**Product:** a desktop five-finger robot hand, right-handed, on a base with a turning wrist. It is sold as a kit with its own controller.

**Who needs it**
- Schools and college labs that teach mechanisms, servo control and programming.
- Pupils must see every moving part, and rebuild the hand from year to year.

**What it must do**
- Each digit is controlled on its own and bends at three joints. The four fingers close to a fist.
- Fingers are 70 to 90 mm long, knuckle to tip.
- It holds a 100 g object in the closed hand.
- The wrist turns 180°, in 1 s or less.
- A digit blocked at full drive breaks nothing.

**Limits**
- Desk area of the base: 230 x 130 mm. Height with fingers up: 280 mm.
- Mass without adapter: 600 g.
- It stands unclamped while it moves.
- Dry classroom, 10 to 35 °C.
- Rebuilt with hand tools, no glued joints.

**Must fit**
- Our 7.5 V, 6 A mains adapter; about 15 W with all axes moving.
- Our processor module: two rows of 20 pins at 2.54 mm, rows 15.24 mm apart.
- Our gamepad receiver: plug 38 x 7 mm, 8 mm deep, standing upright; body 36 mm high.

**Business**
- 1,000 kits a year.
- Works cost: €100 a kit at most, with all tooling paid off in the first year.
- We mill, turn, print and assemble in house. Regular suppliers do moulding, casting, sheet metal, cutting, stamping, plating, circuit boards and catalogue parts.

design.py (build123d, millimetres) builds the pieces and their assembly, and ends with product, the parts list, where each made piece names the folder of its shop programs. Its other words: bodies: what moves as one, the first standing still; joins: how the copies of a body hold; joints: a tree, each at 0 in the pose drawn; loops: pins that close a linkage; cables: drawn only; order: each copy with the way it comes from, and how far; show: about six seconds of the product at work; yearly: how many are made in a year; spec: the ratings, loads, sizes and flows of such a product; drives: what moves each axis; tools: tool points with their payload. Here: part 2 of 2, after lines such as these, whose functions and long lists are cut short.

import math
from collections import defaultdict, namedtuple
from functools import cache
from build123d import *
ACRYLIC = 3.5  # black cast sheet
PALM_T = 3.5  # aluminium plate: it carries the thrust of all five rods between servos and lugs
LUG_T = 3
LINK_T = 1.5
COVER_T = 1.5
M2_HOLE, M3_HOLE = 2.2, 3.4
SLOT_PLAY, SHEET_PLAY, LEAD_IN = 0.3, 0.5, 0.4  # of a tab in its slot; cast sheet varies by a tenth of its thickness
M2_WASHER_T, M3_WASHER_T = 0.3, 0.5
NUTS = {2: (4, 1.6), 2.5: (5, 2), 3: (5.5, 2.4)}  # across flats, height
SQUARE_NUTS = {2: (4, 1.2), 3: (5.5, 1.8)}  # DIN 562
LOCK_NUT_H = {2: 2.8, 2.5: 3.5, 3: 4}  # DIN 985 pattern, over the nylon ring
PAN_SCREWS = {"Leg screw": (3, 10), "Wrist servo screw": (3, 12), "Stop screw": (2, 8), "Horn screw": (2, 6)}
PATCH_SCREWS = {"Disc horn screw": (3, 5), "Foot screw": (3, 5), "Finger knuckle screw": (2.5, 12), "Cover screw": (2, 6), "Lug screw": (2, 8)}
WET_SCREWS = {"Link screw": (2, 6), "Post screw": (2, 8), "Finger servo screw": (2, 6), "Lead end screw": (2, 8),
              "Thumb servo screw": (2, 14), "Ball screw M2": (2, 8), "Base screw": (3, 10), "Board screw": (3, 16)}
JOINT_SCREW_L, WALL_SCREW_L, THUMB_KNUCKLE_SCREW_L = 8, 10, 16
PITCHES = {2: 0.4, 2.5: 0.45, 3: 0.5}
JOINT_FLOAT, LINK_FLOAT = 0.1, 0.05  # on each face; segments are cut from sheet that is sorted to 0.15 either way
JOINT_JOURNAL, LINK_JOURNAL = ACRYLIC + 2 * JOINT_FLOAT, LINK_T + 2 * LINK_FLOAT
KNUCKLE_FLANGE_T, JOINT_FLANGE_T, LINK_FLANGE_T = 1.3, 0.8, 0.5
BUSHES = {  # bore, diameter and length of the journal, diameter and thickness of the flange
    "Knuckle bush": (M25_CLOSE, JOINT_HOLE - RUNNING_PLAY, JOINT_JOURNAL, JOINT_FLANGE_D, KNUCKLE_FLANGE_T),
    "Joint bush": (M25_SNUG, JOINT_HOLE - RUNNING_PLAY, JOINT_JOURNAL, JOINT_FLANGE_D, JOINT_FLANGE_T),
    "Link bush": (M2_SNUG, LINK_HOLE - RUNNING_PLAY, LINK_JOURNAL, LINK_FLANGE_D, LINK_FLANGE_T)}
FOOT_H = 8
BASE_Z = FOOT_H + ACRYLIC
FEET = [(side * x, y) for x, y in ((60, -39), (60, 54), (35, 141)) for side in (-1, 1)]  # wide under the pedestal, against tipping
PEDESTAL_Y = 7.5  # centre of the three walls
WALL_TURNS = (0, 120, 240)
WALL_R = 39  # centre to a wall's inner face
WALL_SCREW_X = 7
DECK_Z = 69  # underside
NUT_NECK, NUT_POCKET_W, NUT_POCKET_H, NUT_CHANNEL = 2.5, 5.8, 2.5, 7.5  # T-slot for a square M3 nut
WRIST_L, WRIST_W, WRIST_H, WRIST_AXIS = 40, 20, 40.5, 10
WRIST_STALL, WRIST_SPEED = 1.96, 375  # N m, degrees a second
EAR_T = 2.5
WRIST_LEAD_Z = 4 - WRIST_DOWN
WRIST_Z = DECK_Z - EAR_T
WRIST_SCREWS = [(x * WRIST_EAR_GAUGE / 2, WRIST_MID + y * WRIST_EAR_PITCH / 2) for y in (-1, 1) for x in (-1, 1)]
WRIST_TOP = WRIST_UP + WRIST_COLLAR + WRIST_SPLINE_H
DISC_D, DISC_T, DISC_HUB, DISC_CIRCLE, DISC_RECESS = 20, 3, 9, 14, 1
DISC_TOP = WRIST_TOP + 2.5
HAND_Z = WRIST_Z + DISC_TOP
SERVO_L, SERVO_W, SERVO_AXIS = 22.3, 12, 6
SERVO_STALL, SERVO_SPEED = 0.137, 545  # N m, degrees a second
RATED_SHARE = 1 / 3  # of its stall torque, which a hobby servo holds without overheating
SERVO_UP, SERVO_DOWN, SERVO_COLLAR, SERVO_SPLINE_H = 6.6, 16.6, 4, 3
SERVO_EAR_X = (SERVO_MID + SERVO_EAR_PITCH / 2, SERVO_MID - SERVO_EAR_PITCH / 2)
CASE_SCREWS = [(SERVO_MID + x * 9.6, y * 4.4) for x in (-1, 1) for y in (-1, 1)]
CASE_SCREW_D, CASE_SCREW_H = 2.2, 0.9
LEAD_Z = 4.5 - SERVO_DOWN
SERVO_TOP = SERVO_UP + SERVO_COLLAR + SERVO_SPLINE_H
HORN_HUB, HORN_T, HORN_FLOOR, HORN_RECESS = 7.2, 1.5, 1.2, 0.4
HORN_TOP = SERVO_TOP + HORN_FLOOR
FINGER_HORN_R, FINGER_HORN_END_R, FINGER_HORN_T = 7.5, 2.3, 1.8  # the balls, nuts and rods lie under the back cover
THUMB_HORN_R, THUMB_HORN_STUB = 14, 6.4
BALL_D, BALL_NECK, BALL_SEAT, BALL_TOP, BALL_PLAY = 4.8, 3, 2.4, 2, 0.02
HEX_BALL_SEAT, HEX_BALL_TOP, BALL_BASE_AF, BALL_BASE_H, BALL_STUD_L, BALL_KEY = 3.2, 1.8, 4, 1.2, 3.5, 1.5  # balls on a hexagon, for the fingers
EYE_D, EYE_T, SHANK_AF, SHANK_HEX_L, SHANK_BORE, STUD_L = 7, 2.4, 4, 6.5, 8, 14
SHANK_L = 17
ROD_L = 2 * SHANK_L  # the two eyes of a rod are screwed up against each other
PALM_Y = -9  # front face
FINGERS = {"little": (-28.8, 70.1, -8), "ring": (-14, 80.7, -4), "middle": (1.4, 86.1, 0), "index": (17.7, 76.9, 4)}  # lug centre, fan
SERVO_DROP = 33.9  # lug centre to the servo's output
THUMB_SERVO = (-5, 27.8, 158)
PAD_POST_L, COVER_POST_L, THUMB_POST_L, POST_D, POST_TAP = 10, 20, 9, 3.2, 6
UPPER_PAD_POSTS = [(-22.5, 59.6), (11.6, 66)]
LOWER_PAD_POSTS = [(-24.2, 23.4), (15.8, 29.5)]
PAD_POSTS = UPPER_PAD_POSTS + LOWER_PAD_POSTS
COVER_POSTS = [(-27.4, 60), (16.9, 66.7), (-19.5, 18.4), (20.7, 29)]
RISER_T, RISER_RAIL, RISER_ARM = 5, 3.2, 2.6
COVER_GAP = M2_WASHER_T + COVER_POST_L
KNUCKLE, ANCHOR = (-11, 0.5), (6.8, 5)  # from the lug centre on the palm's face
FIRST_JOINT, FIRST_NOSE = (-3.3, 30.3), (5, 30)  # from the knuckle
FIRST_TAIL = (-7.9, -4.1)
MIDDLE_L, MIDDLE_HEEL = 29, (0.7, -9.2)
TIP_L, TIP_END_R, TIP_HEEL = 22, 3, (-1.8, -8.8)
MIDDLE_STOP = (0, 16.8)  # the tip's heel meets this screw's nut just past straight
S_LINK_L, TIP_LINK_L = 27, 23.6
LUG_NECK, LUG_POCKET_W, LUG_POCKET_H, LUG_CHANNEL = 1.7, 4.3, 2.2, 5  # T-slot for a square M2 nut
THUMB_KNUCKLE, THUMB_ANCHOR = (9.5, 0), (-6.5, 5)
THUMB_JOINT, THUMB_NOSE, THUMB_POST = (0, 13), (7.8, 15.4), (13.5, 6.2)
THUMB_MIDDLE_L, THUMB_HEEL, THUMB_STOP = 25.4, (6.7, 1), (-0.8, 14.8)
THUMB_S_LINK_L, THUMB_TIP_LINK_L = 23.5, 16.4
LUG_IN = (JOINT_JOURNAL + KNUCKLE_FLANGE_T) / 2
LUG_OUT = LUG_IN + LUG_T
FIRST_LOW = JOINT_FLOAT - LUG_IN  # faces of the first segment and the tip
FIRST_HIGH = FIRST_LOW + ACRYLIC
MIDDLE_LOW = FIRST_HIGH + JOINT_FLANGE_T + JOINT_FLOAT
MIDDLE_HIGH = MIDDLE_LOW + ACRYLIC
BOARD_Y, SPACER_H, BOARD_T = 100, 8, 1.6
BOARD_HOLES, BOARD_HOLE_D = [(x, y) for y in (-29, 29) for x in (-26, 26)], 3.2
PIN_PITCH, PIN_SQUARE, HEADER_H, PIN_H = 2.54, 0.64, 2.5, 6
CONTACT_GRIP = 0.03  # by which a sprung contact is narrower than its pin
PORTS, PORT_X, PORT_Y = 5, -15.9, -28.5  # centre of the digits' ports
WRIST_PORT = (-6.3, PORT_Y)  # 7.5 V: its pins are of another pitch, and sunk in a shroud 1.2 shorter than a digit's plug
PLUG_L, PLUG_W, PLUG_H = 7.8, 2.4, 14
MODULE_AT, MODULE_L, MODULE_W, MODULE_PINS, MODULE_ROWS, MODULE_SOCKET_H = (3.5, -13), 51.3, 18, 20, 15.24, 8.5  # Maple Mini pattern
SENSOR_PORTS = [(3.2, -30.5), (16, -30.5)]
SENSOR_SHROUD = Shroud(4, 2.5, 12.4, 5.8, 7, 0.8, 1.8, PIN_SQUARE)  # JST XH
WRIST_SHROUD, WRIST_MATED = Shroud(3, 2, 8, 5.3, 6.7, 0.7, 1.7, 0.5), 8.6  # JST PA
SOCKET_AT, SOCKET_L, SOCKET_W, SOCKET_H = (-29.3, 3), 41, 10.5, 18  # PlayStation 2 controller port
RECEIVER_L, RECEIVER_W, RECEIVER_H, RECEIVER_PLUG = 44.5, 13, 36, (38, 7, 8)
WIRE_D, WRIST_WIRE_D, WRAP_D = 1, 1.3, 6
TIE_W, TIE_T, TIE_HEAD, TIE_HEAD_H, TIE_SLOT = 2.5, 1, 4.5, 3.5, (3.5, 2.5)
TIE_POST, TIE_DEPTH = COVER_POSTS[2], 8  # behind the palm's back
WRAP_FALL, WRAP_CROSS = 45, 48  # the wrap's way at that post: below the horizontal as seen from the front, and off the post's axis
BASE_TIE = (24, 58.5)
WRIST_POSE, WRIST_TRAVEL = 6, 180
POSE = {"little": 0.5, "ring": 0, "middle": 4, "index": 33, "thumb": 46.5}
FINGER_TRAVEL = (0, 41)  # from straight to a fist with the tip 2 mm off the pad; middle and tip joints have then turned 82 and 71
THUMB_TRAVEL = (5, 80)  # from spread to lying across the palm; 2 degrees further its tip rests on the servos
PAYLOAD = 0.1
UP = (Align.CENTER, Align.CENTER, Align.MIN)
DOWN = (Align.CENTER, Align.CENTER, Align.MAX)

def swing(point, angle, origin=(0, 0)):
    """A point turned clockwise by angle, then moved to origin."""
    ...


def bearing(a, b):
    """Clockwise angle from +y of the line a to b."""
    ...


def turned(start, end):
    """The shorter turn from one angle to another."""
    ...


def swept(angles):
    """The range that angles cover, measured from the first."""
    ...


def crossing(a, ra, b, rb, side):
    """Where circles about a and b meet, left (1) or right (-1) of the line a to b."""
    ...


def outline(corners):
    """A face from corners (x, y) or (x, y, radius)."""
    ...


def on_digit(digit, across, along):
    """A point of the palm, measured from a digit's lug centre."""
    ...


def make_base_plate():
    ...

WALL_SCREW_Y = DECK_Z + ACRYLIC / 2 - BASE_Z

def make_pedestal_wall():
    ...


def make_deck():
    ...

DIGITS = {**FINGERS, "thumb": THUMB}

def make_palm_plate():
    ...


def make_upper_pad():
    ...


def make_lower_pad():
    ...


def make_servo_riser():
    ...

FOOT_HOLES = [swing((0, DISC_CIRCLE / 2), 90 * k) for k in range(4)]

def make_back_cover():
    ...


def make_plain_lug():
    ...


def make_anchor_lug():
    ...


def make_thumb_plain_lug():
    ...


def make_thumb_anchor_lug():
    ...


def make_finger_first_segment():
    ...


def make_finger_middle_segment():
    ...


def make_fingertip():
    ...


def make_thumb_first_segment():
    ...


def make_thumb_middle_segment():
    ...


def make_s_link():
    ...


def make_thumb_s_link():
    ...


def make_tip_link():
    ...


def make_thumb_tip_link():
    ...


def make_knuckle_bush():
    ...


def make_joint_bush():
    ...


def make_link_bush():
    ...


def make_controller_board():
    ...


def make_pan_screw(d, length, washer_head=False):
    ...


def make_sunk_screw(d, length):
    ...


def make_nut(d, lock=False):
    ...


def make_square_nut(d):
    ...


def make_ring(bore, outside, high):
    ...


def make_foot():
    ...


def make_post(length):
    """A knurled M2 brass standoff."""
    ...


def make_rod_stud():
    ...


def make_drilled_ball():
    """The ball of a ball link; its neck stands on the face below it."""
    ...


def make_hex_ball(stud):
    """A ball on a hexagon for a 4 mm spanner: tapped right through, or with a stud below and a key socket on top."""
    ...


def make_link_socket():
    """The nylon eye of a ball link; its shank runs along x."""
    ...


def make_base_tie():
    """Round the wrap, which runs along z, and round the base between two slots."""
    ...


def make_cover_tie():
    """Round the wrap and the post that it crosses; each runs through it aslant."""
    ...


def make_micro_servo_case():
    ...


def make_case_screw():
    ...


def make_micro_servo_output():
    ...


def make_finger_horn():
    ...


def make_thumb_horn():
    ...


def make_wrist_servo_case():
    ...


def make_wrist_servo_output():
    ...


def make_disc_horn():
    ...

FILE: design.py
# ================================================================ bought: what is plugged into the board
@cache
def make_servo_header():
    with BuildPart() as header:
        Box(PORTS * PIN_PITCH, 3 * PIN_PITCH, HEADER_H, align=UP)
        with GridLocations(PIN_PITCH, PIN_PITCH, PORTS, 3):
            Box(PIN_SQUARE, PIN_SQUARE, HEADER_H + PIN_H, align=UP)
    return header.part


@cache
def make_servo_plug():
    with BuildPart() as plug:
        Box(PLUG_W, PLUG_L, PLUG_H, align=UP)
        chamfer(plug.edges().filter_by(Axis.Z).group_by(Axis.X)[0], 0.5)  # the key
        with GridLocations(0, PIN_PITCH, 1, 3):
            Box(PIN_SQUARE - CONTACT_GRIP, PIN_SQUARE, PIN_H + 1, align=UP, mode=Mode.SUBTRACT)
            with Locations((0, 0, PLUG_H)):
                Box(1.6, 1.6, 3, align=DOWN, mode=Mode.SUBTRACT)
    return plug.part


@cache
def make_shrouded_socket(shroud):
    poles, pitch, length, width, height, wall, floor, pin = shroud
    with BuildPart() as socket:
        Box(length, width, height, align=UP)
        with Locations((0, 0, floor)):
            Box(length - 2 * wall, width - 2 * wall, height, align=UP, mode=Mode.SUBTRACT)
        with Locations((0, -width / 2, 3)):
            with GridLocations((poles - 1) * pitch, 0, 2, 1):  # keyways
                Box(1.2, 2, height, align=UP, mode=Mode.SUBTRACT)
        with GridLocations(pitch, 0, poles, 1):
            Box(pin, pin, height - 1, align=UP)
    return socket.part


@cache
def make_wrist_plug():
    """A JST PA plug, drawn where it sits in its socket."""
    poles, pitch, length, width, height, wall, floor, pin = WRIST_SHROUD
    thick = width - 2 * wall - 0.1
    with BuildPart() as plug:  # its latch is not drawn
        with Locations((0, 0, floor)):
            Box(length - 2 * wall - 0.2, thick, WRIST_MATED - floor, align=UP)
        chamfer(plug.edges().group_by(Axis.Z)[0], LEAD_IN)
        with Locations((0, 0, WRIST_MATED)):
            Box(length, thick, wall, align=DOWN)
            with Locations((0, -thick / 2)):
                with GridLocations((poles - 1) * pitch, 0, 2, 1):  # keys
                    Box(0.9, 2 * wall, WRIST_MATED - 3.5, align=DOWN)
            with GridLocations(pitch, 0, poles, 1):
                Box(1.5, 2.2, 2.4, align=DOWN, mode=Mode.SUBTRACT)
        with GridLocations(pitch, 0, poles, 1):
            Box(pin - CONTACT_GRIP, pin, height - 0.8, align=UP, mode=Mode.SUBTRACT)
    return plug.part


@cache
def make_module_socket():
    with BuildPart() as socket:
        Box(MODULE_PINS * PIN_PITCH, PIN_PITCH, MODULE_SOCKET_H, align=UP)
        with Locations((0, 0, MODULE_SOCKET_H)):
            with GridLocations(PIN_PITCH, 0, MODULE_PINS, 1):
                Box(PIN_SQUARE - CONTACT_GRIP, PIN_SQUARE, PIN_H + 0.5, align=DOWN, mode=Mode.SUBTRACT)
    return socket.part


@cache
def make_processor_module():
    """STM32F103 core board on two rows of pins; z = 0 is the top of its sockets."""
    with BuildPart() as module:
        with GridLocations(0, MODULE_ROWS, 1, 2):
            Box(MODULE_PINS * PIN_PITCH, PIN_PITCH, HEADER_H, align=UP)
        with Locations((0, 0, HEADER_H)):
            Box(MODULE_L, MODULE_W, BOARD_T, align=UP)
        with Locations((0, 0, -PIN_H)):
            with GridLocations(PIN_PITCH, MODULE_ROWS, MODULE_PINS, 2):
                Box(PIN_SQUARE, PIN_SQUARE, PIN_H + HEADER_H + BOARD_T + 1.4, align=UP)
        with Locations((0, 0, HEADER_H + BOARD_T)):
            Box(7, 7, 1.4, rotation=(0, 0, 45), align=UP)  # processor
            with Locations((MODULE_L / 2 - 4, 0)):
                Box(8, 7.6, 3.8, align=UP)  # USB socket
            with Locations((-11, 0), (-20, 0)):
                Box(4, 6, 2, align=UP)  # crystal and reset button
    return module.part


@cache
def make_receiver_socket():
    length, width, depth = RECEIVER_PLUG
    with BuildPart() as socket:
        with BuildSketch():
            RectangleRounded(SOCKET_W - 1.5, SOCKET_L - 3, 1)
        extrude(amount=3)
        with BuildSketch(Plane.XY.offset(3)):
            RectangleRounded(SOCKET_W, SOCKET_L, 2)
        extrude(amount=SOCKET_H - 3)
        with BuildSketch(Plane.XY.offset(SOCKET_H)):
            RectangleRounded(width - CONTACT_GRIP, length, 2)
        extrude(amount=-depth - 0.5, mode=Mode.SUBTRACT)
        with Locations((-SOCKET_W / 2 + 0.4, 0, 0)):
            Box(1.6, 2.5, 6, align=UP)  # solder clip
    return socket.part


@cache
def make_receiver():
    length, width, depth = RECEIVER_PLUG
    flat, end = RECEIVER_W / 2, RECEIVER_L / 2
    section = outline([(flat, -end, 2), (flat, end, 2), (2 - flat, end, 2), (-flat - 0.6, 0, 80), (2 - flat, -end, 2)])
    with BuildSketch(Plane.YZ.offset(-RECEIVER_W)) as arches:
        with Locations((0, 19)):
            for radius in (11, 8, 5):
                Circle(radius)
                Circle(radius - 1, mode=Mode.SUBTRACT)
        add(outline([(0, 19), (11, 32), (-11, 32)]), mode=Mode.INTERSECT)
    ribs = extrude(arches.sketch, flat + 2) & extrude(section.moved(Pos(-0.3, 0)), RECEIVER_H)
    with BuildPart() as receiver:
        extrude(section, RECEIVER_H)
        chamfer(receiver.edges().group_by(Axis.Z)[-1], 0.6)
        add(ribs)
        with BuildSketch():
            RectangleRounded(width, length, 2)
        extrude(amount=-depth)
        for z in (10, 17, 24):  # grip flutes
            with Locations((0, -end - 5.4, z), (0, end + 5.4, z)):
                Cylinder(6, RECEIVER_W + 2, rotation=(0, 90, 0), mode=Mode.SUBTRACT)
        with Locations((flat - 3, 0, RECEIVER_H)):  # seam of the two shells
            Box(0.3, RECEIVER_L, 0.6, mode=Mode.SUBTRACT)
        with Locations((0, -4, RECEIVER_H), (0, 4, RECEIVER_H)):  # lamp windows
            Box(2.4, 3, 1)
    return receiver.part


# ================================================================ where everything stands
places, bodies = defaultdict(list), defaultdict(list, frame=[])
joins, joints, loops, drives, tools, cables = [], [], [], [], [], []
FLIP = Rot(180, 0, 0)
HAND = Pos(0, 0, HAND_Z) * Rot(0, 0, WRIST_POSE)
FRONT = HAND * Location(Plane((0, PALM_Y, 0), (1, 0, 0), (0, -1, 0)))  # the palm's face, z to the front
BOARD = Pos(0, BOARD_Y, BASE_Z + SPACER_H + BOARD_T)
WRIST_SOCKET = BOARD * Pos(*WRIST_PORT) * Rot(0, 0, 90)
BESIDE_POST = FRONT * Pos(*TIE_POST, -PALM_T - TIE_DEPTH) * Rot(0, 0, -WRAP_FALL) * Pos(0, -(POST_D + WRAP_D) / 2) * FLIP  # z along the post
ON_POST = BESIDE_POST * Rot(0, WRAP_CROSS, 0)
ON_BASE = Pos(*BASE_TIE, BASE_Z + WRAP_D / 2) * Rot(0, 90, 0) * Rot(0, 0, 90)


def put(piece, place, body="frame"):
    """Sets a copy down and gives its name."""
    places[piece].append(place)
    name = f"{piece}-{len(places[piece])}"
    bodies[body].append(name)
    return name


def point(place, *at):
    return [round(v, 4) for v in (place * Pos(*at)).position]


def way(place, *direction):
    return [round(v, 6) for v in (place * Pos(*direction)).position - place.position]


def step(names, place, direction, travel):
    """A step of the assembly: the copies come in from a direction of that place."""
    return {"put": [names] if isinstance(names, str) else list(names), "from": way(place, *direction), "travel": travel}


def hinge(name, on, moves, place, axis=(0, 0, -1), **more):
    joints.append({"name": name, "type": "hinge", "on": on, "moves": moves, "at": point(place, 0, 0, 0), "axis": way(place, *axis), **more})


ABOVE, BELOW, WORLD = (0, 0, 1), (0, 0, -1), Location()


def lay_pedestal():
    servo = Pos(0, 0, WRIST_Z) * Rot(0, 0, -90)
    unit = [put("Wrist servo case", servo), put("Wrist servo output", Pos(0, 0, WRIST_Z) * Rot(0, 0, WRIST_POSE), "hand")]
    hinge("wrist", "frame", "hand", HAND, ABOVE, range=[-WRIST_TRAVEL / 2 - WRIST_POSE, WRIST_TRAVEL / 2 - WRIST_POSE])
    drives.append({"joint": "wrist", "by": unit, "rated": round(WRIST_STALL * RATED_SHARE, 2), "peak": WRIST_STALL, "speed": WRIST_SPEED})
    steps = [{"put": [put("Deck", Pos(0, 0, DECK_Z))]}, step(unit, WORLD, BELOW, 25),
             step([put("Wrist servo screw", Pos(x, y, DECK_Z + ACRYLIC)) for x, y in WRIST_SCREWS], WORLD, ABOVE, 14),
             step([put("Wrist servo washer", Pos(x, y, WRIST_Z) * FLIP) for x, y in WRIST_SCREWS], WORLD, BELOW, 30),
             step([put("Wrist servo nut", Pos(x, y, WRIST_Z - M3_WASHER_T) * FLIP) for x, y in WRIST_SCREWS], WORLD, BELOW, 30)]
    fixing = []
    for turn in WALL_TURNS:
        wall = Pos(0, PEDESTAL_Y, BASE_Z) * Rot(0, 0, turn) * Pos(0, -WALL_R) * Rot(90, 0, 0)
        steps.append(step(put("Pedestal wall", wall), wall, ABOVE, 10))
        for x in (-WALL_SCREW_X, WALL_SCREW_X):  # each nut is held in its slot until its screw has caught it
            steps += [step(put("Square nut M3", wall * Pos(x, WALL_SCREW_Y, -NUT_NECK) * FLIP), WORLD, ABOVE, 10),
                      step(put("Wall screw", wall * Pos(x, WALL_SCREW_Y, ACRYLIC)), wall, ABOVE, 14)]
            fixing += [step(put("Square nut M3", wall * Pos(x, NUT_NECK, ACRYLIC / 2) * Rot(-90, 0, 0)), wall, ABOVE, 10),
                       step(put("Base screw", wall * Pos(x, -ACRYLIC, ACRYLIC / 2) * Rot(90, 0, 0)), WORLD, BELOW, 14)]
    return [{"group": "pedestal", "steps": steps}, step("@pedestal", WORLD, ABOVE, 15)] + fixing


def lay_controller():
    board = put("Controller board", BOARD * Pos(0, 0, -BOARD_T))
    header = put("Servo header", BOARD * Pos(PORT_X, PORT_Y))
    socket = put("Receiver socket", BOARD * Pos(*SOCKET_AT))
    strips = [put("Module socket", BOARD * Pos(*MODULE_AT) * Pos(0, k * MODULE_ROWS / 2)) for k in (-1, 1)]
    wrist_socket, wrist_plug = put("Wrist socket", WRIST_SOCKET), put("Wrist plug", WRIST_SOCKET)
    soldered = [header, wrist_socket, socket, *strips, *[put("Sensor socket", BOARD * Pos(*p)) for p in SENSOR_PORTS]]
    module = put("Processor module", BOARD * Pos(*MODULE_AT, MODULE_SOCKET_H))
    receiver = put("Receiver", BOARD * Pos(*SOCKET_AT, SOCKET_H))
    plugs = [put("Servo plug", BOARD * Pos(port_x(k), PORT_Y, HEADER_H)) for k in range(PORTS)]
    # The sockets' solder pins go through the board, and are not drawn
    joins.extend([[name, board, "solder"] for name in soldered] + [[module, strip, "press"] for strip in strips]
                 + [[receiver, socket, "press"], [wrist_plug, wrist_socket, "press"]] + [[plug, header, "press"] for plug in plugs])
    holes = [Pos(x, BOARD_Y + y) for x, y in BOARD_HOLES]
    fitted = [{"group": "controller", "steps": [{"put": [board]}, step(soldered, WORLD, ABOVE, 20), step(module, WORLD, ABOVE, 15)]},
              step([put("Board spacer", at * Pos(0, 0, BASE_Z)) for at in holes], WORLD, ABOVE, 12),
              step("@controller", WORLD, ABOVE, 20),
              step([put("Board screw", BOARD * Pos(x, y)) for x, y in BOARD_HOLES], WORLD, ABOVE, 20),
              step([put("Nut M3", at * Pos(0, 0, FOOT_H) * FLIP) for at in holes], WORLD, BELOW, 8)]
    return fitted, [step(plug, WORLD, ABOVE, 16) for plug in [*plugs, wrist_plug]] + [step(receiver, WORLD, ABOVE, 15)]


def port_x(k):
    return PORT_X + (k - (PORTS - 1) / 2) * PIN_PITCH


def digit_place(digit):
    """A digit's frame: x forward, y along it, z across toward its middle segment."""
    return FRONT * Pos(*digit[:2]) * Rot(0, 0, -digit[2]) * Rot(0, -90, 0)


def servo_place(name):
    if name == "thumb":
        return FRONT * Pos(*THUMB_SERVO[:2], RISER_T) * Rot(0, 0, THUMB_SERVO[2])
    return FRONT * Pos(*on_digit(FINGERS[name], 0, -SERVO_DROP), -PALM_T) * Rot(0, 0, -90 - FINGERS[name][2]) * FLIP


def linkage(name, bend):
    """Places of a digit's five moving plates with its knuckle bent so far, and of the ball that drives it."""
    thumb = name == "thumb"
    knuckle, anchor, joint, nose, heel, length, s_length, tip_length = (
        (THUMB_KNUCKLE, THUMB_ANCHOR, THUMB_JOINT, THUMB_NOSE, THUMB_HEEL, THUMB_MIDDLE_L, THUMB_S_LINK_L, THUMB_TIP_LINK_L) if thumb
        else (KNUCKLE, ANCHOR, FIRST_JOINT, FIRST_NOSE, MIDDLE_HEEL, MIDDLE_L, S_LINK_L, TIP_LINK_L))
    j, p = swing(joint, bend, knuckle), swing(nose, bend, knuckle)
    s = crossing(j, math.hypot(*heel), anchor, s_length, 1 if thumb else -1)
    middle = bearing(j, s) - bearing((0, 0), heel)
    t = swing((0, length), middle, j)
    q = crossing(t, math.hypot(*TIP_HEEL), p, tip_length, -1)
    at = lambda origin, angle: digit_place(DIGITS[name]) * Pos(*origin) * Rot(0, 0, -angle)
    first = at(knuckle, bend)
    ball = first * (Pos(*THUMB_POST, FIRST_LOW - M2_WASHER_T - THUMB_POST_L - BALL_SEAT) if thumb else Pos(*FIRST_TAIL, FIRST_LOW - HEX_BALL_SEAT)) * FLIP
    return {"first": first, "middle": at(j, middle), "tip": at(t, bearing(t, q) - bearing((0, 0), TIP_HEEL)), "ball": ball,
            "s-link": at(s, bearing(s, anchor) - 90), "tip link": at(p, bearing(p, q) - 90)}


def crank(name):
    """Reach of a digit's horn, and height of the ball on it."""
    if name == "thumb":
        return THUMB_HORN_R, HORN_TOP + M2_WASHER_T + BALL_SEAT
    return FINGER_HORN_R, HORN_TOP + HEX_BALL_SEAT


def horn_angle(name, bend):
    """Where the horn points for that bend of the knuckle."""
    x, y, z = (servo_place(name).inverse() * linkage(name, bend)["ball"]).position
    reach, height = crank(name)
    return bearing((0, 0), crossing((0, 0), reach, (x, y), math.sqrt(ROD_L ** 2 - (z - height) ** 2), 1))


def lay_servo(name, unit):
    """The steps that fit a digit's servo. Its plug goes through the window first, and its lead through the notch."""
    servo, thumb = servo_place(name), name == "thumb"
    unit = unit + [put("Servo case screw", servo * Pos(x, y, CASE_SCREW_H - SERVO_DOWN) * FLIP, "hand") for x, y in CASE_SCREWS]
    if thumb:  # the open side of the riser slides over the case, above the lead
        riser = put("Servo riser", servo * Pos(0, 0, -RISER_T), "hand")
        steps = [{"group": "thumb servo", "steps": [{"put": unit}, step(riser, servo, (0, 1, 0), 14)]}, step("@thumb servo", servo, ABOVE, 30)]
    else:
        steps = [step(unit, servo, ABOVE, 30)]
    screws = ("Thumb servo screw",) * 2 if thumb else ("Lead end screw", "Finger servo screw")
    under = -PALM_T - (RISER_T if thumb else 0)
    return steps + [step([put(screw, servo * Pos(x, 0, EAR_T), "hand") for screw, x in zip(screws, SERVO_EAR_X)], servo, ABOVE, 16),
                    step([put("Square nut", servo * Pos(x, 0, under) * FLIP, "hand") for x in SERVO_EAR_X[:2 if thumb else 1]], servo, BELOW, 16)]

def lay_digit(name):
    """One servo with its digit. Gives the steps that fit the servo, and those that fit the rest."""
    thumb, frame, servo, at = name == "thumb", digit_place(DIGITS[name]), servo_place(name), linkage(name, POSE[name])
    first, middle, tip, s_body, t_body, horn_body, rod_body = (f"{name} {part}" for part in ("first", "middle", "tip", "s-link", "tip link", "horn", "rod"))
    stop, s_length, tip_length = (THUMB_STOP, THUMB_S_LINK_L, THUMB_TIP_LINK_L) if thumb else (MIDDLE_STOP, S_LINK_L, TIP_LINK_L)
    kind, prefix, stands = ("Thumb", "Thumb ", 1) if thumb else ("Finger", "", -1)
    piece = lambda text: (prefix + text).capitalize()
    level = lambda key, z, *xy: at[key] * Pos(*(xy or (0, 0)), z)
    across = lambda names, side, travel=12: step(names, frame, (0, 0, side), travel)
    horn = servo * Rot(0, 0, -horn_angle(name, POSE[name]))
    unit = [put("Micro servo case", servo, "hand"), put("Micro servo output", horn, horn_body)]
    fit_servo = lay_servo(name, unit)

    def link(key, body, face, side, eyes):
        """A link with a bush in each eye, as a group, and the screws that clamp the bushes to a face."""
        seats = [(level(key, face, x, 0) * Rot(0 if side > 0 else 180, 0, 0), holder) for x, holder in eyes]
        low = face + side * (LINK_FLANGE_T + LINK_JOURNAL / 2) - LINK_T / 2
        steps = [{"put": [put(piece(key), level(key, low), body)]}, across([put("Link bush", seat, holder) for seat, holder in seats], -side, 5)]
        screws = [put("Link screw", seat * Pos(0, 0, LINK_FLANGE_T + LINK_JOURNAL), holder) for seat, holder in seats]
        return {"group": body, "steps": steps}, across(screws, side, 8)

    # lugs: each nut is held in its slot until its screw has caught it
    fit_digit = []
    for side, lug_name in ((-1, "plain lug"), (1, "anchor lug")):
        axis = frame * Pos(0 if thumb else -PALM_T, 0, side * (LUG_IN + LUG_T / 2))
        fit_digit += [step(put(piece(lug_name), frame * Pos(0, 0, LUG_IN if side > 0 else -LUG_OUT), "hand"), frame, (stands, 0, 0), 15),
                      across(put("Square nut", axis * Rot(0, 90 * stands, 0) * Pos(0, 0, LUG_NECK), "hand"), 1, 5),
                      step(put("Lug screw", axis * Rot(0, -90 * stands, 0) * Pos(0, 0, PALM_T), "hand"), frame, (-stands, 0, 0), 10)]

    # segments: each bush goes into its bore first
    steps = [{"put": [put(f"{kind} middle segment", level("middle", MIDDLE_LOW), middle)]},
             across(put("Stop screw", level("middle", MIDDLE_HIGH, *stop), middle), 1),
             across(put("Stop nut", level("middle", MIDDLE_LOW, *stop) * FLIP, middle), -1)]
    for body, key, joint, segment in ((first, "first", "middle", f"{kind} first segment"), (tip, "tip", "tip", "Fingertip")):
        steps += [across(put("Joint bush", level(joint, FIRST_HIGH), body), -1), across(put(segment, level(key, FIRST_LOW), body), -1),
                  across(put("Joint screw", level(joint, MIDDLE_HIGH + JOINT_FLOAT), body), 1)]
    group, screws = link("tip link", t_body, FIRST_LOW, -1, ((0, first), (tip_length, tip)))
    steps += [group, across(f"@{t_body}", -1), screws]
    if thumb:
        steps += [across(put("Post screw", level("first", FIRST_HIGH, *THUMB_POST), first), 1),
                  across(put("Washer M2", level("first", FIRST_LOW - M2_WASHER_T, *THUMB_POST), first), -1),
                  across(put("Thumb post", level("first", FIRST_LOW - M2_WASHER_T - THUMB_POST_L, *THUMB_POST), first), -1)]
    steps += [across(put("Knuckle bush", level("first", LUG_IN) * FLIP, "hand"), 1)]
    fit_digit += [{"group": name, "steps": steps}, step(f"@{name}", frame, (stands, 0, 0), 15),
                  across(put(f"{kind} knuckle screw", level("first", LUG_OUT), "hand"), 1, 18)]
    if thumb:
        fit_digit += [across(put("Knuckle nut", level("first", -LUG_OUT) * FLIP, "hand"), -1)]
    group, screws = link("s-link", s_body, LUG_OUT, 1, ((0, middle), (s_length, "hand")))
    fit_digit += [group, step(f"@{s_body}", frame, (-0.6, 0.8, 0), 30) if name == "index" else across(f"@{s_body}", 1), screws]

    # horn and rod
    reach, height = crank(name)
    balls = [horn * Pos(0, reach, height), at["ball"]]
    eyes = []
    for ball, other in zip(balls, balls[::-1]):
        along, axis = (other.position - ball.position).normalized(), Vector(*way(ball, *ABOVE))
        eyes.append(Location(Plane(ball.position, along, axis - along * axis.dot(along))))
    ends = ("Thumb link",) * 2 if thumb else ("Horn link", "Tail link")
    units = [[put(f"{end} socket", eye, rod_body), put(f"{end} ball", ball, body)] for end, eye, ball, body in zip(ends, eyes, balls, (horn_body, first))]
    stud = put("Rod stud", eyes[0] * Pos((ROD_L + STUD_L) / 2, 0) * Rot(0, 90, 0), rod_body)
    steps = [{"put": units[0]}, step(stud, eyes[0], (1, 0, 0), 10), step(units[1], eyes[0], (1, 0, 0), 10)]
    pin = horn * Pos(0, reach, HORN_TOP)
    if thumb:
        steps += [step(put("Ball screw M2", balls[0] * Pos(0, 0, BALL_TOP), horn_body), servo, ABOVE, 10), step(put("Washer M2", pin, horn_body), servo, BELOW, 6)]
    # The ball is bolted through the horn at the bench; a spanner holds a finger's tail ball while its screw goes in.
    steps += [step(put(f"{kind} horn", horn, horn_body), servo, BELOW, 6),
              step(put("Horn nut", pin * Pos(0, 0, -(HORN_T if thumb else FINGER_HORN_T)) * FLIP, horn_body), servo, BELOW, 6)]
    far_screw = balls[1] * Pos(0, 0, BALL_TOP) if thumb else level("first", FIRST_HIGH, *FIRST_TAIL)
    fit_digit += [{"group": rod_body, "steps": steps}, step(f"@{rod_body}", servo, ABOVE, 12),
                  step(put("Horn screw", horn * Pos(0, 0, HORN_TOP - HORN_RECESS), horn_body), servo, ABOVE, 8),
                  across(put("Ball screw M2", far_screw, first), -stands, 10)]

    # one servo, three loops
    low, high = THUMB_TRAVEL if thumb else FINGER_TRAVEL
    bends = [POSE[name], *range(low, high + 1)]
    poses = [{**linkage(name, bend), "hand": frame} for bend in bends]
    coupled = lambda on, moves: swept([bearing((0, 0), way(pose[on].inverse() * pose[moves], 0, 1, 0)) for pose in poses])
    horn_turns = [-horn_angle(name, bend) for bend in bends]
    hinge(name, "hand", first, at["first"], range=swept(bends))
    hinge(f"{name} middle joint", first, middle, at["middle"], range=coupled("first", "middle"))
    hinge(f"{name} tip joint", middle, tip, at["tip"], range=coupled("middle", "tip"))
    hinge(s_body, "hand", s_body, level("s-link", LUG_OUT, s_length, 0), range=coupled("hand", "s-link"))
    hinge(t_body, first, t_body, level("tip link", FIRST_LOW), range=coupled("first", "tip link"))
    # The servo itself turns 180 degrees; the controller keeps it to what the linkage allows
    hinge(horn_body, "hand", horn_body, horn * Pos(0, 0, SERVO_TOP), ABOVE, range=swept(horn_turns))
    # A link's eye turns all round its ball's screw, and tilts some 20 degrees from it
    joints.append({"name": rod_body, "type": "ball", "on": first, "moves": rod_body, "at": point(balls[1], 0, 0, 0), "axis": way(eyes[1], 1, 0, 0)})
    loops.extend([{"between": [s_body, middle], "at": point(at["s-link"], 0, 0, MIDDLE_HIGH), "axis": way(frame, *ABOVE)},
                  {"between": [t_body, tip], "at": point(at["tip link"], tip_length, 0, FIRST_LOW), "axis": way(frame, *ABOVE)},
                  {"between": [rod_body, horn_body], "type": "ball", "at": point(balls[0], 0, 0, 0), "axis": way(servo, *ABOVE)}])

    # Horn and rod gear the servo down unevenly: torque is rated where the ratio is lowest, speed where it is highest.
    ratios = [abs(turned(a, b)) for a, b in zip(horn_turns[1:], horn_turns[2:])]
    peak = SERVO_STALL * min(ratios)
    drives.append({"joint": name, "by": unit, "rated": round(peak * RATED_SHARE, 3), "peak": round(peak, 3), "speed": round(SERVO_SPEED / max(ratios))})
    tools.append({"on": bodies[tip][1], "at": point(at["tip"], 0, TIP_L, FIRST_LOW + ACRYLIC / 2), "payload_kg": PAYLOAD / len(DIGITS)})
    return fit_servo, fit_digit


def lay_hand():
    back, cover = FRONT * Pos(0, 0, -PALM_T), FRONT * Pos(0, 0, -PALM_T - COVER_GAP)
    wrist = Pos(0, 0, WRIST_Z) * Rot(0, 0, WRIST_POSE)
    steps = [{"put": [put("Palm plate", back, "hand")]}]
    digits = {name: lay_digit(name) for name in DIGITS}
    steps += [s for fit_servo, _ in digits.values() for s in fit_servo]
    steps += [step([put("Post screw", FRONT * Pos(*p), "hand") for p in COVER_POSTS], FRONT, ABOVE, 20),
              step([put("Washer M2", back * Pos(*p) * FLIP, "hand") for p in COVER_POSTS], FRONT, BELOW, 10),
              step([put("Cover post", cover * Pos(*p), "hand") for p in COVER_POSTS], FRONT, BELOW, 10),
              step([put("Pad post", FRONT * Pos(*p), "hand") for p in PAD_POSTS], FRONT, ABOVE, 16),
              step([put("Post screw", back * Pos(*p) * FLIP, "hand") for p in PAD_POSTS], FRONT, BELOW, 28)]
    pads = {}
    for pad, posts in (("Lower pad", LOWER_PAD_POSTS), ("Upper pad", UPPER_PAD_POSTS)):
        pads[pad] = [step(put(pad, FRONT * Pos(0, 0, PAD_POST_L), "hand"), FRONT, ABOVE, 8),
                     step([put("Post screw", FRONT * Pos(*p, PAD_POST_L + ACRYLIC), "hand") for p in posts], FRONT, ABOVE, 10)]
    steps += pads["Lower pad"] + digits["thumb"][1]
    for name in reversed(FINGERS):
        steps += digits[name][1]
    steps += pads["Upper pad"]
    return [step(put("Disc horn", wrist, "hand"), WORLD, ABOVE, 10),
            step(put("Disc horn screw", HAND * Pos(0, 0, -DISC_RECESS), "hand"), WORLD, ABOVE, 10),
            step(put("Back cover", cover, "hand"), WORLD, ABOVE, 10),
            step([put("Foot screw", HAND * Pos(*p, COVER_T), "hand") for p in FOOT_HOLES], WORLD, ABOVE, 8),
            {"group": "palm", "steps": steps}, step("@palm", FRONT, ABOVE, 30),
            step([put("Cover screw", cover * Pos(*p, -COVER_T) * FLIP, "hand") for p in COVER_POSTS], FRONT, BELOW, 10)]


def lay_ties():
    ties = [put("Cover tie", BESIDE_POST * Rot(0, WRAP_CROSS / 2, 0), "hand"), put("Base tie", ON_BASE)]
    joins.extend([[ties[0], f"Cover post-{COVER_POSTS.index(TIE_POST) + 1}", "tie"], [ties[1], "Base plate-1", "tie"]])
    return [{"put": ties, "in_place": "tied"}]


order = [{"put": [put("Base plate", Pos(0, 0, FOOT_H))]},
         step([put("Leg screw", Pos(x, y, BASE_Z)) for x, y in FEET], WORLD, ABOVE, 12),
         step([put("Foot", Pos(x, y)) for x, y in FEET], WORLD, BELOW, 8)]
fit_controller, plug_in = lay_controller()
order += lay_pedestal() + fit_controller + lay_hand() + lay_ties() + plug_in


# ================================================================ electrics
# Supply: a 7.5 V 6 A mains adapter outside the robot, on the board's screw terminal; a transistor blocks it if it is reversed.
# The main switch cuts every servo. Behind it lie two fused branches, 5.4 A together with all six servos stalled:
# 7.5 V rail, fuse 3 A: the wrist servo on its shrouded 2 mm socket (2.2 A) and, through a diode, the logic.
# Converter, fuse 3.15 A, to the 6 V rail, 3.5 A of its 5: index, middle, ring, little and thumb servos on ports 1 to 5 (0.7 A each),
# each behind a resettable 1.1 A fuse. Supply is the middle pin, so a plug that is turned round does no harm.
# 3.3 V rail, 0.2 A, from a linear regulator: pose memory, gamepad receiver, Bluetooth radio, buzzer and sensor sockets.
# The processor module has a regulator of its own, which a diode keeps off that rail.
# Each servo holds its own driver and potentiometer; its one lead carries ground, supply and the pulse from the processor.
# There is no brake, stop button or fan.
DIGIT_COLOURS, WRIST_COLOURS = ("#6b3a22", "#d0281e", "#f59a14"), ("#151515", "#d0281e", "#f2f2f2")  # ground, supply, pulse
GUTTER = [(-10.6, 38.2), (-15, 36.2), (-16.8, 31.8), (-20.6, 27.8), (-27.6, 27.2)]  # between the servos, under the lower pad and over the nuts
PALM_RUNS = {  # across, up, forward of the palm's face
    "index": [(13.8, 33, 7.8), (9.6, 31, 5.2), (3.8, 33.4, 3.6), (-3.5, 37.8, 3.6)] + [(*p, 3.6) for p in GUTTER] + [(-32.8, 24.2, 2.2), (-33.2, 20.4, -1.8)],
    "middle": [(0.4, 42, 8.2), (-4, 38.6, 6.8)] + [(x + 0.6, y - 0.6, 6.6) for x, y in GUTTER] + [(-32, 24.2, 4.4), (-32.4, 19.8, -1.4)],
    "ring": [(-12.6, 38.4, 8.6), (-15.8, 35.4, 7.4)] + [(x - 0.1, y + 0.1, 6.6) for x, y in GUTTER[2:]] + [(-33.2, 24.6, 5), (-32.8, 19.8, -0.6)],
    "little": [(-24.6, 27.2, 8.8), (-29.2, 25, 7.2), (-31.4, 22.6, 3.8), (-31, 18.8, -0.8)],
    "thumb": [(-14.4, 29.8, -8.6), (-19.6, 25.4, -9.6), (-25.4, 25.2, -9), (-28.4, 21.6, -7.6)]}
WRAP_ON_HAND = [(-18.9, 9.4, -18), (-16.8, 3.4, -24.8)]  # from its tie down and back, under the cover and beside its neck
# The wrap falls all the way from its upper tie, which lies under the thumb's sweep. The 35 mm that the wrist draws out of it hang
# in a bow behind the pedestal, below the deck
OVER_DECK, BOW_R, RISE_R = [(0, 44, 78), (21, 59, 76)], 29, 19
WRIST_BOW = [(BASE_TIE[0] + TIE_W + x, BASE_TIE[1], z) for x, z in (swing((0, BOW_R), turn, (0, BASE_Z + WRAP_D / 2 + BOW_R)) for turn in (45, 90, 135))]
WRAP_RISE = [(BASE_TIE[0] - TIE_W + x, BASE_TIE[1], z) for x, z in (swing((0, RISE_R), turn, (0, BASE_Z + WRAP_D / 2 + RISE_R)) for turn in (215, 250, 270))]
COIL = [(-1.5, 58.5, 41), (-9.5, 59, 40), (-17, 60, 37), (-24.5, 60.5, 42.5), (-22.5, 64, 49.5)]  # spare length beside the ports
WRIST_DROP = [(-1, -17, 38), (-4, -19.5, 29), (-8, -17, 20)]
WRIST_RUN = [(-14.5, -12.5, 14.5), (-15.5, -4, 15.5), (-11.5, 3, 20.5), (-14, 24, 21), (-16.5, 43, 21), (-16.5, 53, 21), (-11, 57, 21), (-6, 53.5, 21),
             (-6.5, 40, 21), (-7.5, 20, 21), (-7, 11, 22), (-1.5, 8.5, 25), (2.5, 13, 28.5), (0.5, 30, 29.5)]
WRIST_RISE = [(-1, 46, 29.5), (-3, 55.5, 30.5), (-4, 61, 33.5), (-5, 65.5, 38.5), (-6, 70.4, 36)]
PLUG_TOP, ARCH_Z = HEADER_H + PLUG_H, 46


def spot(place, p):
    return (place * Pos(*p)).position


def headings(points):
    """At each point, the tangent of the circle through it and its neighbours."""
    chords = [(b - a) / (b - a).length ** 2 for a, b in zip(points, points[1:])]
    return [heading.normalized() for heading in [chords[0], *[a + b for a, b in zip(chords, chords[1:])], chords[-1]]]


def cable(d, finish, on, points, ways):
    cables.append({"d": d, "finish": finish, "through": [[body, point(WORLD, *p), way(WORLD, *w)] for body, p, w in zip(on, points, ways)]})


def stretch(body, place, points, across, layer=0):
    """Stations of a flat lead: the body that carries it, its middle, the way its wires lie side by side, and its layer in a bundle."""
    return [(body, spot(place, p), Vector(*way(place, *across)), layer) for p in points]


def lead(d, colours, body, outlet, run, plug, poles_apart):
    """Three wires from a servo's outlet to the top of its plug."""
    stations = stretch(body, outlet, [(-0.5, 0, 0)], (0, 1, 0)) + run + stretch("frame", plug, [(0, 0, -2)], (0, 1, 0))
    ways = [Vector(*way(outlet, 1, 0, 0))] + headings([s[1] for s in stations])[1:-1] + [Vector(BELOW)]
    middles, sides = [], []
    for (_, middle, across, layer), heading in zip(stations, ways):
        side = (across - heading * across.dot(heading)).normalized()
        middles.append(middle + heading.cross(side) * layer)
        sides.append(-side if sides and side.dot(sides[-1]) < 0 else side)
    pitches = [d] * (len(stations) - 2) + [(d + poles_apart) / 2, poles_apart]
    for k, colour in zip((-1, 0, 1), colours):
        cable(d, f"{colour} plastic", [s[0] for s in stations], [p + side * (k * pitch) for p, side, pitch in zip(middles, sides, pitches)], ways)


def wrapped(layer):
    return (stretch("hand", ON_POST, [(0, 0, -TIE_W), (0, 0, TIE_W)], (1, 0, 0), layer) + stretch("hand", FRONT, WRAP_ON_HAND, (1, -1, 1), layer)
            + stretch("frame", WORLD, OVER_DECK, (1, -1, 0), layer) + stretch("frame", WORLD, WRIST_BOW, (0, 1, 0), layer)
            + stretch("frame", ON_BASE, [(0, 0, TIE_W), (0, 0, -TIE_W)], (1, 0, 0), layer) + stretch("frame", WORLD, WRAP_RISE, (0, 1, 0), layer))


def lay_cables():
    on, line = zip(*[s[:2] for s in wrapped(0)])
    cable(WRAP_D, "black plastic", on, line, headings(line))
    for port, (name, run) in enumerate(PALM_RUNS.items()):
        layer = (port - 2) * 0.9 * WIRE_D
        palm = stretch("hand", FRONT, run[:1], (0, 1, 1) if name == "thumb" else (1, -0.4, 1)) + stretch("hand", FRONT, run[1:], ABOVE)
        spare = stretch("frame", WORLD, COIL, (0, 1, 0), layer) + stretch("frame", WORLD, [(port_x(port), BOARD_Y + PORT_Y - 0.5, ARCH_Z + port % 2)], (0, 1, 0))
        lead(WIRE_D, DIGIT_COLOURS, "hand", servo_place(name) * Pos(SERVO_AXIS, 0, LEAD_Z), palm + wrapped(layer) + spare,
             BOARD * Pos(port_x(port), PORT_Y, PLUG_TOP), PIN_PITCH)
    run = stretch("frame", WORLD, WRIST_DROP, (1, 0, 0)) + stretch("frame", WORLD, WRIST_RUN, ABOVE) + stretch("frame", WORLD, WRIST_RISE, (1, 0.5, 0))
    lead(WRIST_WIRE_D, WRIST_COLOURS, "frame", places["Wrist servo case"][0] * Pos(WRIST_AXIS, 0, WRIST_LEAD_Z), run,
         BOARD * Pos(*WRIST_PORT, WRIST_MATED), WRIST_SHROUD.pitch)


lay_cables()

if __name__ == "__main__":
    copies = lambda piece, shape: [place * shape for place in places[piece]]
    assembly = Compound(children=[
        *copies("Base plate", make_base_plate()),  # Base plate
        *copies("Pedestal wall", make_pedestal_wall()),  # Pedestal wall
        *copies("Deck", make_deck()),  # Deck
        *copies("Palm plate", make_palm_plate()),  # Palm plate
        *copies("Upper pad", make_upper_pad()),  # Upper pad
        *copies("Lower pad", make_lower_pad()),  # Lower pad
        *copies("Servo riser", make_servo_riser()),  # Servo riser
        *copies("Finger first segment", make_finger_first_segment()),  # Finger first segment
        *copies("Finger middle segment", make_finger_middle_segment()),  # Finger middle segment
        *copies("Thumb first segment", make_thumb_first_segment()),  # Thumb first segment
        *copies("Thumb middle segment", make_thumb_middle_segment()),  # Thumb middle segment
        *copies("Fingertip", make_fingertip()),  # Fingertip
        *copies("Back cover", make_back_cover()),  # Back cover
        *copies("Anchor lug", make_anchor_lug()),  # Anchor lug
        *copies("Plain lug", make_plain_lug()),  # Plain lug
        *copies("Thumb anchor lug", make_thumb_anchor_lug()),  # Thumb anchor lug
        *copies("Thumb plain lug", make_thumb_plain_lug()),  # Thumb plain lug
        *copies("S-link", make_s_link()),  # S-link
        *copies("Tip link", make_tip_link()),  # Tip link
        *copies("Thumb s-link", make_thumb_s_link()),  # Thumb s-link
        *copies("Thumb tip link", make_thumb_tip_link()),  # Thumb tip link
        *copies("Knuckle bush", make_knuckle_bush()),  # Knuckle bush
        *copies("Joint bush", make_joint_bush()),  # Joint bush
        *copies("Link bush", make_link_bush()),  # Link bush
        *copies("Controller board", make_controller_board()),  # Controller board
        *copies("Wall screw", make_sunk_screw(3, WALL_SCREW_L)),  # Wall screw
        *copies("Thumb knuckle screw", make_sunk_screw(2.5, THUMB_KNUCKLE_SCREW_L)),  # Thumb knuckle screw
        *copies("Nut M3", make_nut(3)),  # Nut M3
        *copies("Square nut", make_square_nut(2)),  # Square nut
        *copies("Square nut M3", make_square_nut(3)),  # Square nut M3
        *copies("Horn nut", make_nut(2)),  # Horn nut
        *copies("Stop nut", make_nut(2, lock=True)),  # Stop nut
        *copies("Knuckle nut", make_nut(2.5, lock=True)),  # Knuckle nut
        *copies("Wrist servo nut", make_nut(3, lock=True)),  # Wrist servo nut
        *copies("Wrist servo washer", make_ring(3.2, 7, M3_WASHER_T)),  # Wrist servo washer
        *copies("Washer M2", make_ring(M2_HOLE, 5, M2_WASHER_T)),  # Washer M2
        *copies("Cover tie", make_cover_tie()),  # Cover tie
        *copies("Base tie", make_base_tie()),  # Base tie
        *copies("Foot", make_foot()),  # Foot
        *copies("Board spacer", make_ring(3.2, 6, SPACER_H)),  # Board spacer
        *copies("Cover post", make_post(COVER_POST_L)),  # Cover post
        *copies("Pad post", make_post(PAD_POST_L)),  # Pad post
        *copies("Thumb post", make_post(THUMB_POST_L)),  # Thumb post
        *copies("Micro servo case", make_micro_servo_case()),  # Micro servo case
        *copies("Micro servo output", make_micro_servo_output()),  # Micro servo output
        *copies("Servo case screw", make_case_screw()),  # Servo case screw
        *copies("Finger horn", make_finger_horn()),  # Finger horn
        *copies("Thumb horn", make_thumb_horn()),  # Thumb horn
        *copies("Horn link socket", make_link_socket()),  # Horn link socket
        *copies("Horn link ball", make_hex_ball(stud=True)),  # Horn link ball
        *copies("Tail link socket", make_link_socket()),  # Tail link socket
        *copies("Tail link ball", make_hex_ball(stud=False)),  # Tail link ball
        *copies("Thumb link socket", make_link_socket()),  # Thumb link socket
        *copies("Thumb link ball", make_drilled_ball()),  # Thumb link ball
        *copies("Rod stud", make_rod_stud()),  # Rod stud
        *copies("Wrist servo case", make_wrist_servo_case()),  # Wrist servo case
        *copies("Wrist servo output", make_wrist_servo_output()),  # Wrist servo output
        *copies("Disc horn", make_disc_horn()),  # Disc horn
        *copies("Servo header", make_servo_header()),  # Servo header
        *copies("Servo plug", make_servo_plug()),  # Servo plug
        *copies("Wrist socket", make_shrouded_socket(WRIST_SHROUD)),  # Wrist socket
        *copies("Wrist plug", make_wrist_plug()),  # Wrist plug
        *copies("Sensor socket", make_shrouded_socket(SENSOR_SHROUD)),  # Sensor socket
        *copies("Module socket", make_module_socket()),  # Module socket
        *copies("Processor module", make_processor_module()),  # Processor module
        *copies("Receiver socket", make_receiver_socket()),  # Receiver socket
        *copies("Receiver", make_receiver()),  # Receiver
        *copies("Leg screw", make_pan_screw(*PAN_SCREWS["Leg screw"])),  # Leg screw
        *copies("Base screw", make_pan_screw(*WET_SCREWS["Base screw"])),  # Base screw
        *copies("Wrist servo screw", make_pan_screw(*PAN_SCREWS["Wrist servo screw"])),  # Wrist servo screw
        *copies("Board screw", make_pan_screw(*WET_SCREWS["Board screw"])),  # Board screw
        *copies("Disc horn screw", make_pan_screw(*PATCH_SCREWS["Disc horn screw"])),  # Disc horn screw
        *copies("Foot screw", make_pan_screw(*PATCH_SCREWS["Foot screw"])),  # Foot screw
        *copies("Finger knuckle screw", make_pan_screw(*PATCH_SCREWS["Finger knuckle screw"])),  # Finger knuckle screw
        *copies("Joint screw", make_pan_screw(2.5, JOINT_SCREW_L, washer_head=True)),  # Joint screw
        *copies("Link screw", make_pan_screw(*WET_SCREWS["Link screw"])),  # Link screw
        *copies("Stop screw", make_pan_screw(*PAN_SCREWS["Stop screw"])),  # Stop screw
        *copies("Lug screw", make_pan_screw(*PATCH_SCREWS["Lug screw"])),  # Lug screw
        *copies("Post screw", make_pan_screw(*WET_SCREWS["Post screw"])),  # Post screw
        *copies("Cover screw", make_pan_screw(*PATCH_SCREWS["Cover screw"])),  # Cover screw
        *copies("Finger servo screw", make_pan_screw(*WET_SCREWS["Finger servo screw"])),  # Finger servo screw
        *copies("Lead end screw", make_pan_screw(*WET_SCREWS["Lead end screw"])),  # Lead end screw
        *copies("Thumb servo screw", make_pan_screw(*WET_SCREWS["Thumb servo screw"])),  # Thumb servo screw
        *copies("Horn screw", make_pan_screw(*PAN_SCREWS["Horn screw"])),  # Horn screw
        *copies("Ball screw M2", make_pan_screw(*WET_SCREWS["Ball screw M2"])),  # Ball screw M2
    ])


def thread(d, start, end, male=False):
    return {"male": male, "d": d, "pitch": PITCHES[d], "from": list(start), "to": list(end)}


def bought(name, material, finish, grams=None, threads=()):
    return {"bought": name, "material": material, "finish": finish, **({"grams": grams} if grams else {}), **({"threads": list(threads)} if threads else {})}


def made(names, material, finish):
    return {name: {"folder": name.lower().replace(" ", "_").replace("-", "_"), "material": material, "finish": finish} for name in names}


def link_socket(ball):
    return bought(f"ball link M2 x {SHANK_L} with {ball}", "nylon", "black plastic", threads=[thread(2, (SHANK_L, 0, 0), (SHANK_L - SHANK_BORE, 0, 0))])


def link_ball(ball, threads=()):
    return bought(f"ball link M2 x {SHANK_L} with {ball}", "brass", "nickel", threads=threads)


def square_nut(d):
    return bought(f"square nut DIN 562 M{d}", "steel", "zinc steel", threads=[thread(d, (0, 0, 0), (0, 0, SQUARE_NUTS[d][1]))])


def lock_nut(d):
    return bought(f"nylon-insert lock nut M{d}, {NUTS[d][0]} across flats, {LOCK_NUT_H[d]} high", "steel", "zinc steel",
                  threads=[thread(d, (0, 0, 0), (0, 0, LOCK_NUT_H[d]))])


MICRO_SERVO = "hobby servo micro 10 g, 6 V, plastic gears, potentiometer, stall protection, 400 mm lead, 0.137 N m"
WRIST_SERVO = "hobby servo standard 65 g, digital, 7.4 V, metal gears, two ball bearings, potentiometer, 180 deg, 1.96 N m"
STUD_BALL, TAPPED_BALL, DRILLED_BALL = "4.8 ball stud on a hexagon, nylon patch", "tapped 4.8 ball on a hexagon", "drilled 4.8 ball"
WET_LOCK = "with neutral-cure silicone as thread lock"

product = {
    "name": "Five-finger servo robot hand on a turning pedestal",
    "yearly": 1000,
    "pieces": {
        **made(["Base plate", "Pedestal wall", "Deck", "Upper pad", "Lower pad", "Servo riser", "Finger first segment",
                "Finger middle segment", "Thumb first segment", "Thumb middle segment", "Fingertip"], "acrylic", "black plastic"),
        **made(["Palm plate", "Back cover", "Anchor lug", "Plain lug", "Thumb anchor lug", "Thumb plain lug"], "aluminium 5052-H32", "black anodised"),
        **made(["S-link", "Tip link", "Thumb s-link", "Thumb tip link"], "stainless steel 304", "stainless steel"),
        **made(BUSHES, "brass C360", "brass"),
        **made(["Controller board"], "FR4", "black plastic"),
        **{name: {"bought": f"ISO7045 M{d}x{length}", "finish": "nickel"} for name, (d, length) in PAN_SCREWS.items()},
        **{name: {"bought": f"ISO7045 M{d}x{length} with nylon patch", "finish": "nickel"} for name, (d, length) in PATCH_SCREWS.items()},
        **{name: {"bought": f"ISO7045 M{d}x{length} {WET_LOCK}", "finish": "nickel"} for name, (d, length) in WET_SCREWS.items()},
        "Joint screw": bought(f"washer-head cross-recess screw DIN 967 M2.5x{JOINT_SCREW_L} {WET_LOCK}", "steel", "nickel",
                              threads=[thread(2.5, (0, 0, 0), (0, 0, -JOINT_SCREW_L), True)]),
        "Wall screw": bought(f"countersunk cross-recess screw DIN 965 M3x{WALL_SCREW_L} {WET_LOCK}", "steel", "nickel",
                             threads=[thread(3, (0, 0, -1.5), (0, 0, -WALL_SCREW_L), True)]),
        "Thumb knuckle screw": bought(f"countersunk cross-recess screw DIN 965 M2.5x{THUMB_KNUCKLE_SCREW_L}", "steel", "nickel",
                                      threads=[thread(2.5, (0, 0, -1.25), (0, 0, -THUMB_KNUCKLE_SCREW_L), True)]),
        "Nut M3": {"bought": "ISO4032 M3"},
        "Square nut": square_nut(2),
        "Square nut M3": square_nut(3),
        "Horn nut": {"bought": "ISO4032 M2"},
        "Stop nut": lock_nut(2),
        "Knuckle nut": lock_nut(2.5),
        "Wrist servo nut": {"bought": "ISO10511 M3"},
        "Wrist servo washer": {"bought": "ISO7089 M3"},
        "Washer M2": {"bought": "ISO7089 M2"},
        "Rod stud": {"bought": f"ROD M2x{STUD_L}"},
        **{name: bought(f"cable tie {TIE_W} x 100", "nylon", "black plastic") for name in ("Cover tie", "Base tie")},
        "Foot": bought("hexagon standoff M3 x 8, female-female, nylon", "nylon", "white plastic", threads=[thread(3, (0, 0, 0), (0, 0, FOOT_H))]),
        "Board spacer": bought("round spacer M3 x 8, bore 3.2, outside 6, nylon", "nylon", "white plastic"),
        "Cover post": bought("knurled standoff M2 x 20, female-female, brass", "brass", "brass",
                             threads=[thread(2, (0, 0, 0), (0, 0, POST_TAP)), thread(2, (0, 0, COVER_POST_L), (0, 0, COVER_POST_L - POST_TAP))]),
        "Pad post": bought("knurled standoff M2 x 10, female-female, brass", "brass", "brass", threads=[thread(2, (0, 0, 0), (0, 0, PAD_POST_L))]),
        "Thumb post": bought("knurled standoff M2 x 9, female-female, brass", "brass", "brass", threads=[thread(2, (0, 0, 0), (0, 0, THUMB_POST_L))]),
        "Micro servo case": bought(MICRO_SERVO, "ABS", "black plastic", 9.3),
        "Micro servo output": bought(MICRO_SERVO, "acetal (POM)", "white plastic", 0.3, [thread(2, (0, 0, SERVO_TOP), (0, 0, SERVO_TOP - 6))]),
        "Servo case screw": bought(MICRO_SERVO, "steel", "nickel"),
        "Finger horn": bought("servo horn, one short arm, 20 teeth", "acetal (POM)", "white plastic"),
        "Thumb horn": bought("servo horn, one long arm, 20 teeth", "acetal (POM)", "white plastic"),
        "Horn link socket": link_socket(STUD_BALL),
        "Horn link ball": link_ball(STUD_BALL, [thread(2, (0, 0, -HEX_BALL_SEAT), (0, 0, -HEX_BALL_SEAT - BALL_STUD_L), True)]),
        "Tail link socket": link_socket(TAPPED_BALL),
        "Tail link ball": link_ball(TAPPED_BALL, [thread(2, (0, 0, -HEX_BALL_SEAT), (0, 0, HEX_BALL_TOP))]),
        "Thumb link socket": link_socket(DRILLED_BALL),
        "Thumb link ball": link_ball(DRILLED_BALL),
        "Wrist servo case": bought(WRIST_SERVO, "PA6-GF30", "black plastic", 63),
        "Wrist servo output": bought(WRIST_SERVO, "brass", "brass", 2, [thread(3, (0, 0, WRIST_TOP), (0, 0, WRIST_TOP - 6))]),
        "Disc horn": bought("servo disc horn 20 mm, 25 teeth, aluminium", "aluminium 6061-T6", "aluminium",
                            threads=[thread(3, (*p, DISC_TOP), (*p, DISC_TOP - DISC_T)) for p in FOOT_HOLES]),
        "Servo header": bought(f"pin header 3 x {PORTS}, 2.54 mm, 3 A", "PBT-GF30", "black plastic", 1),
        "Servo plug": bought("servo plug, 3 poles, 2.54 mm, 3 A", "PBT-GF30", "black plastic", 0.5),
        "Wrist socket": bought("JST PA socket, 3 poles, 2 mm, shrouded, upright, 3 A", "PA6", "black plastic", 0.3),
        "Wrist plug": bought("JST PA plug, 3 poles, 2 mm, keyed, 3 A", "PA6", "black plastic", 0.3),
        "Sensor socket": bought("JST XH socket, 4 poles, upright", "PA6", "white plastic", 0.4),
        "Module socket": bought("socket strip, 20 poles in a row, 2.54 mm", "PBT-GF30", "black plastic", 1.6),
        "Processor module": bought("STM32F103 core board, 40 pins, 3.3 V", "FR4", "black plastic", 7),
        "Receiver socket": bought("PlayStation 2 controller socket, 9 poles, upright", "ABS", "black plastic", 7),
        "Receiver": bought("2.4 GHz gamepad receiver, 3.3 V", "ABS", "#2c2c2e plastic", 15),
    },
    "bodies": dict(bodies),
    "joins": joins,
    "joints": joints,
    "loops": loops,
    "drives": drives,
    "tools": tools,
    "cables": cables,
    "order": order,

    "show": [
        {"move": {"index": FINGER_TRAVEL[0] - POSE["index"], "middle": FINGER_TRAVEL[0] - POSE["middle"], "thumb": THUMB_TRAVEL[0] - POSE["thumb"]}, "seconds": 1},
        {"move": {"wrist": -35, "thumb": THUMB_TRAVEL[1] - POSE["thumb"]}, "seconds": 0.9},
        {"move": {"wrist": -70, "little": FINGER_TRAVEL[1] - POSE["little"], "ring": FINGER_TRAVEL[1] - POSE["ring"], "thumb": -15}, "seconds": 0.9},
        {"move": {"middle": FINGER_TRAVEL[1] - POSE["middle"], "index": FINGER_TRAVEL[1] - POSE["index"], "thumb": 0}, "seconds": 0.9},
        {"move": {"wrist": 60}, "seconds": 1.2},
        {"move": {"wrist": 0, **{name: 0 for name in DIGITS}}, "seconds": 1.2},
    ],
    # The power is an estimate for all axes moving; with every servo stalled it is 40 W
    "spec": {"grams": 500, "volts": 7.5, "watts": 15},
}
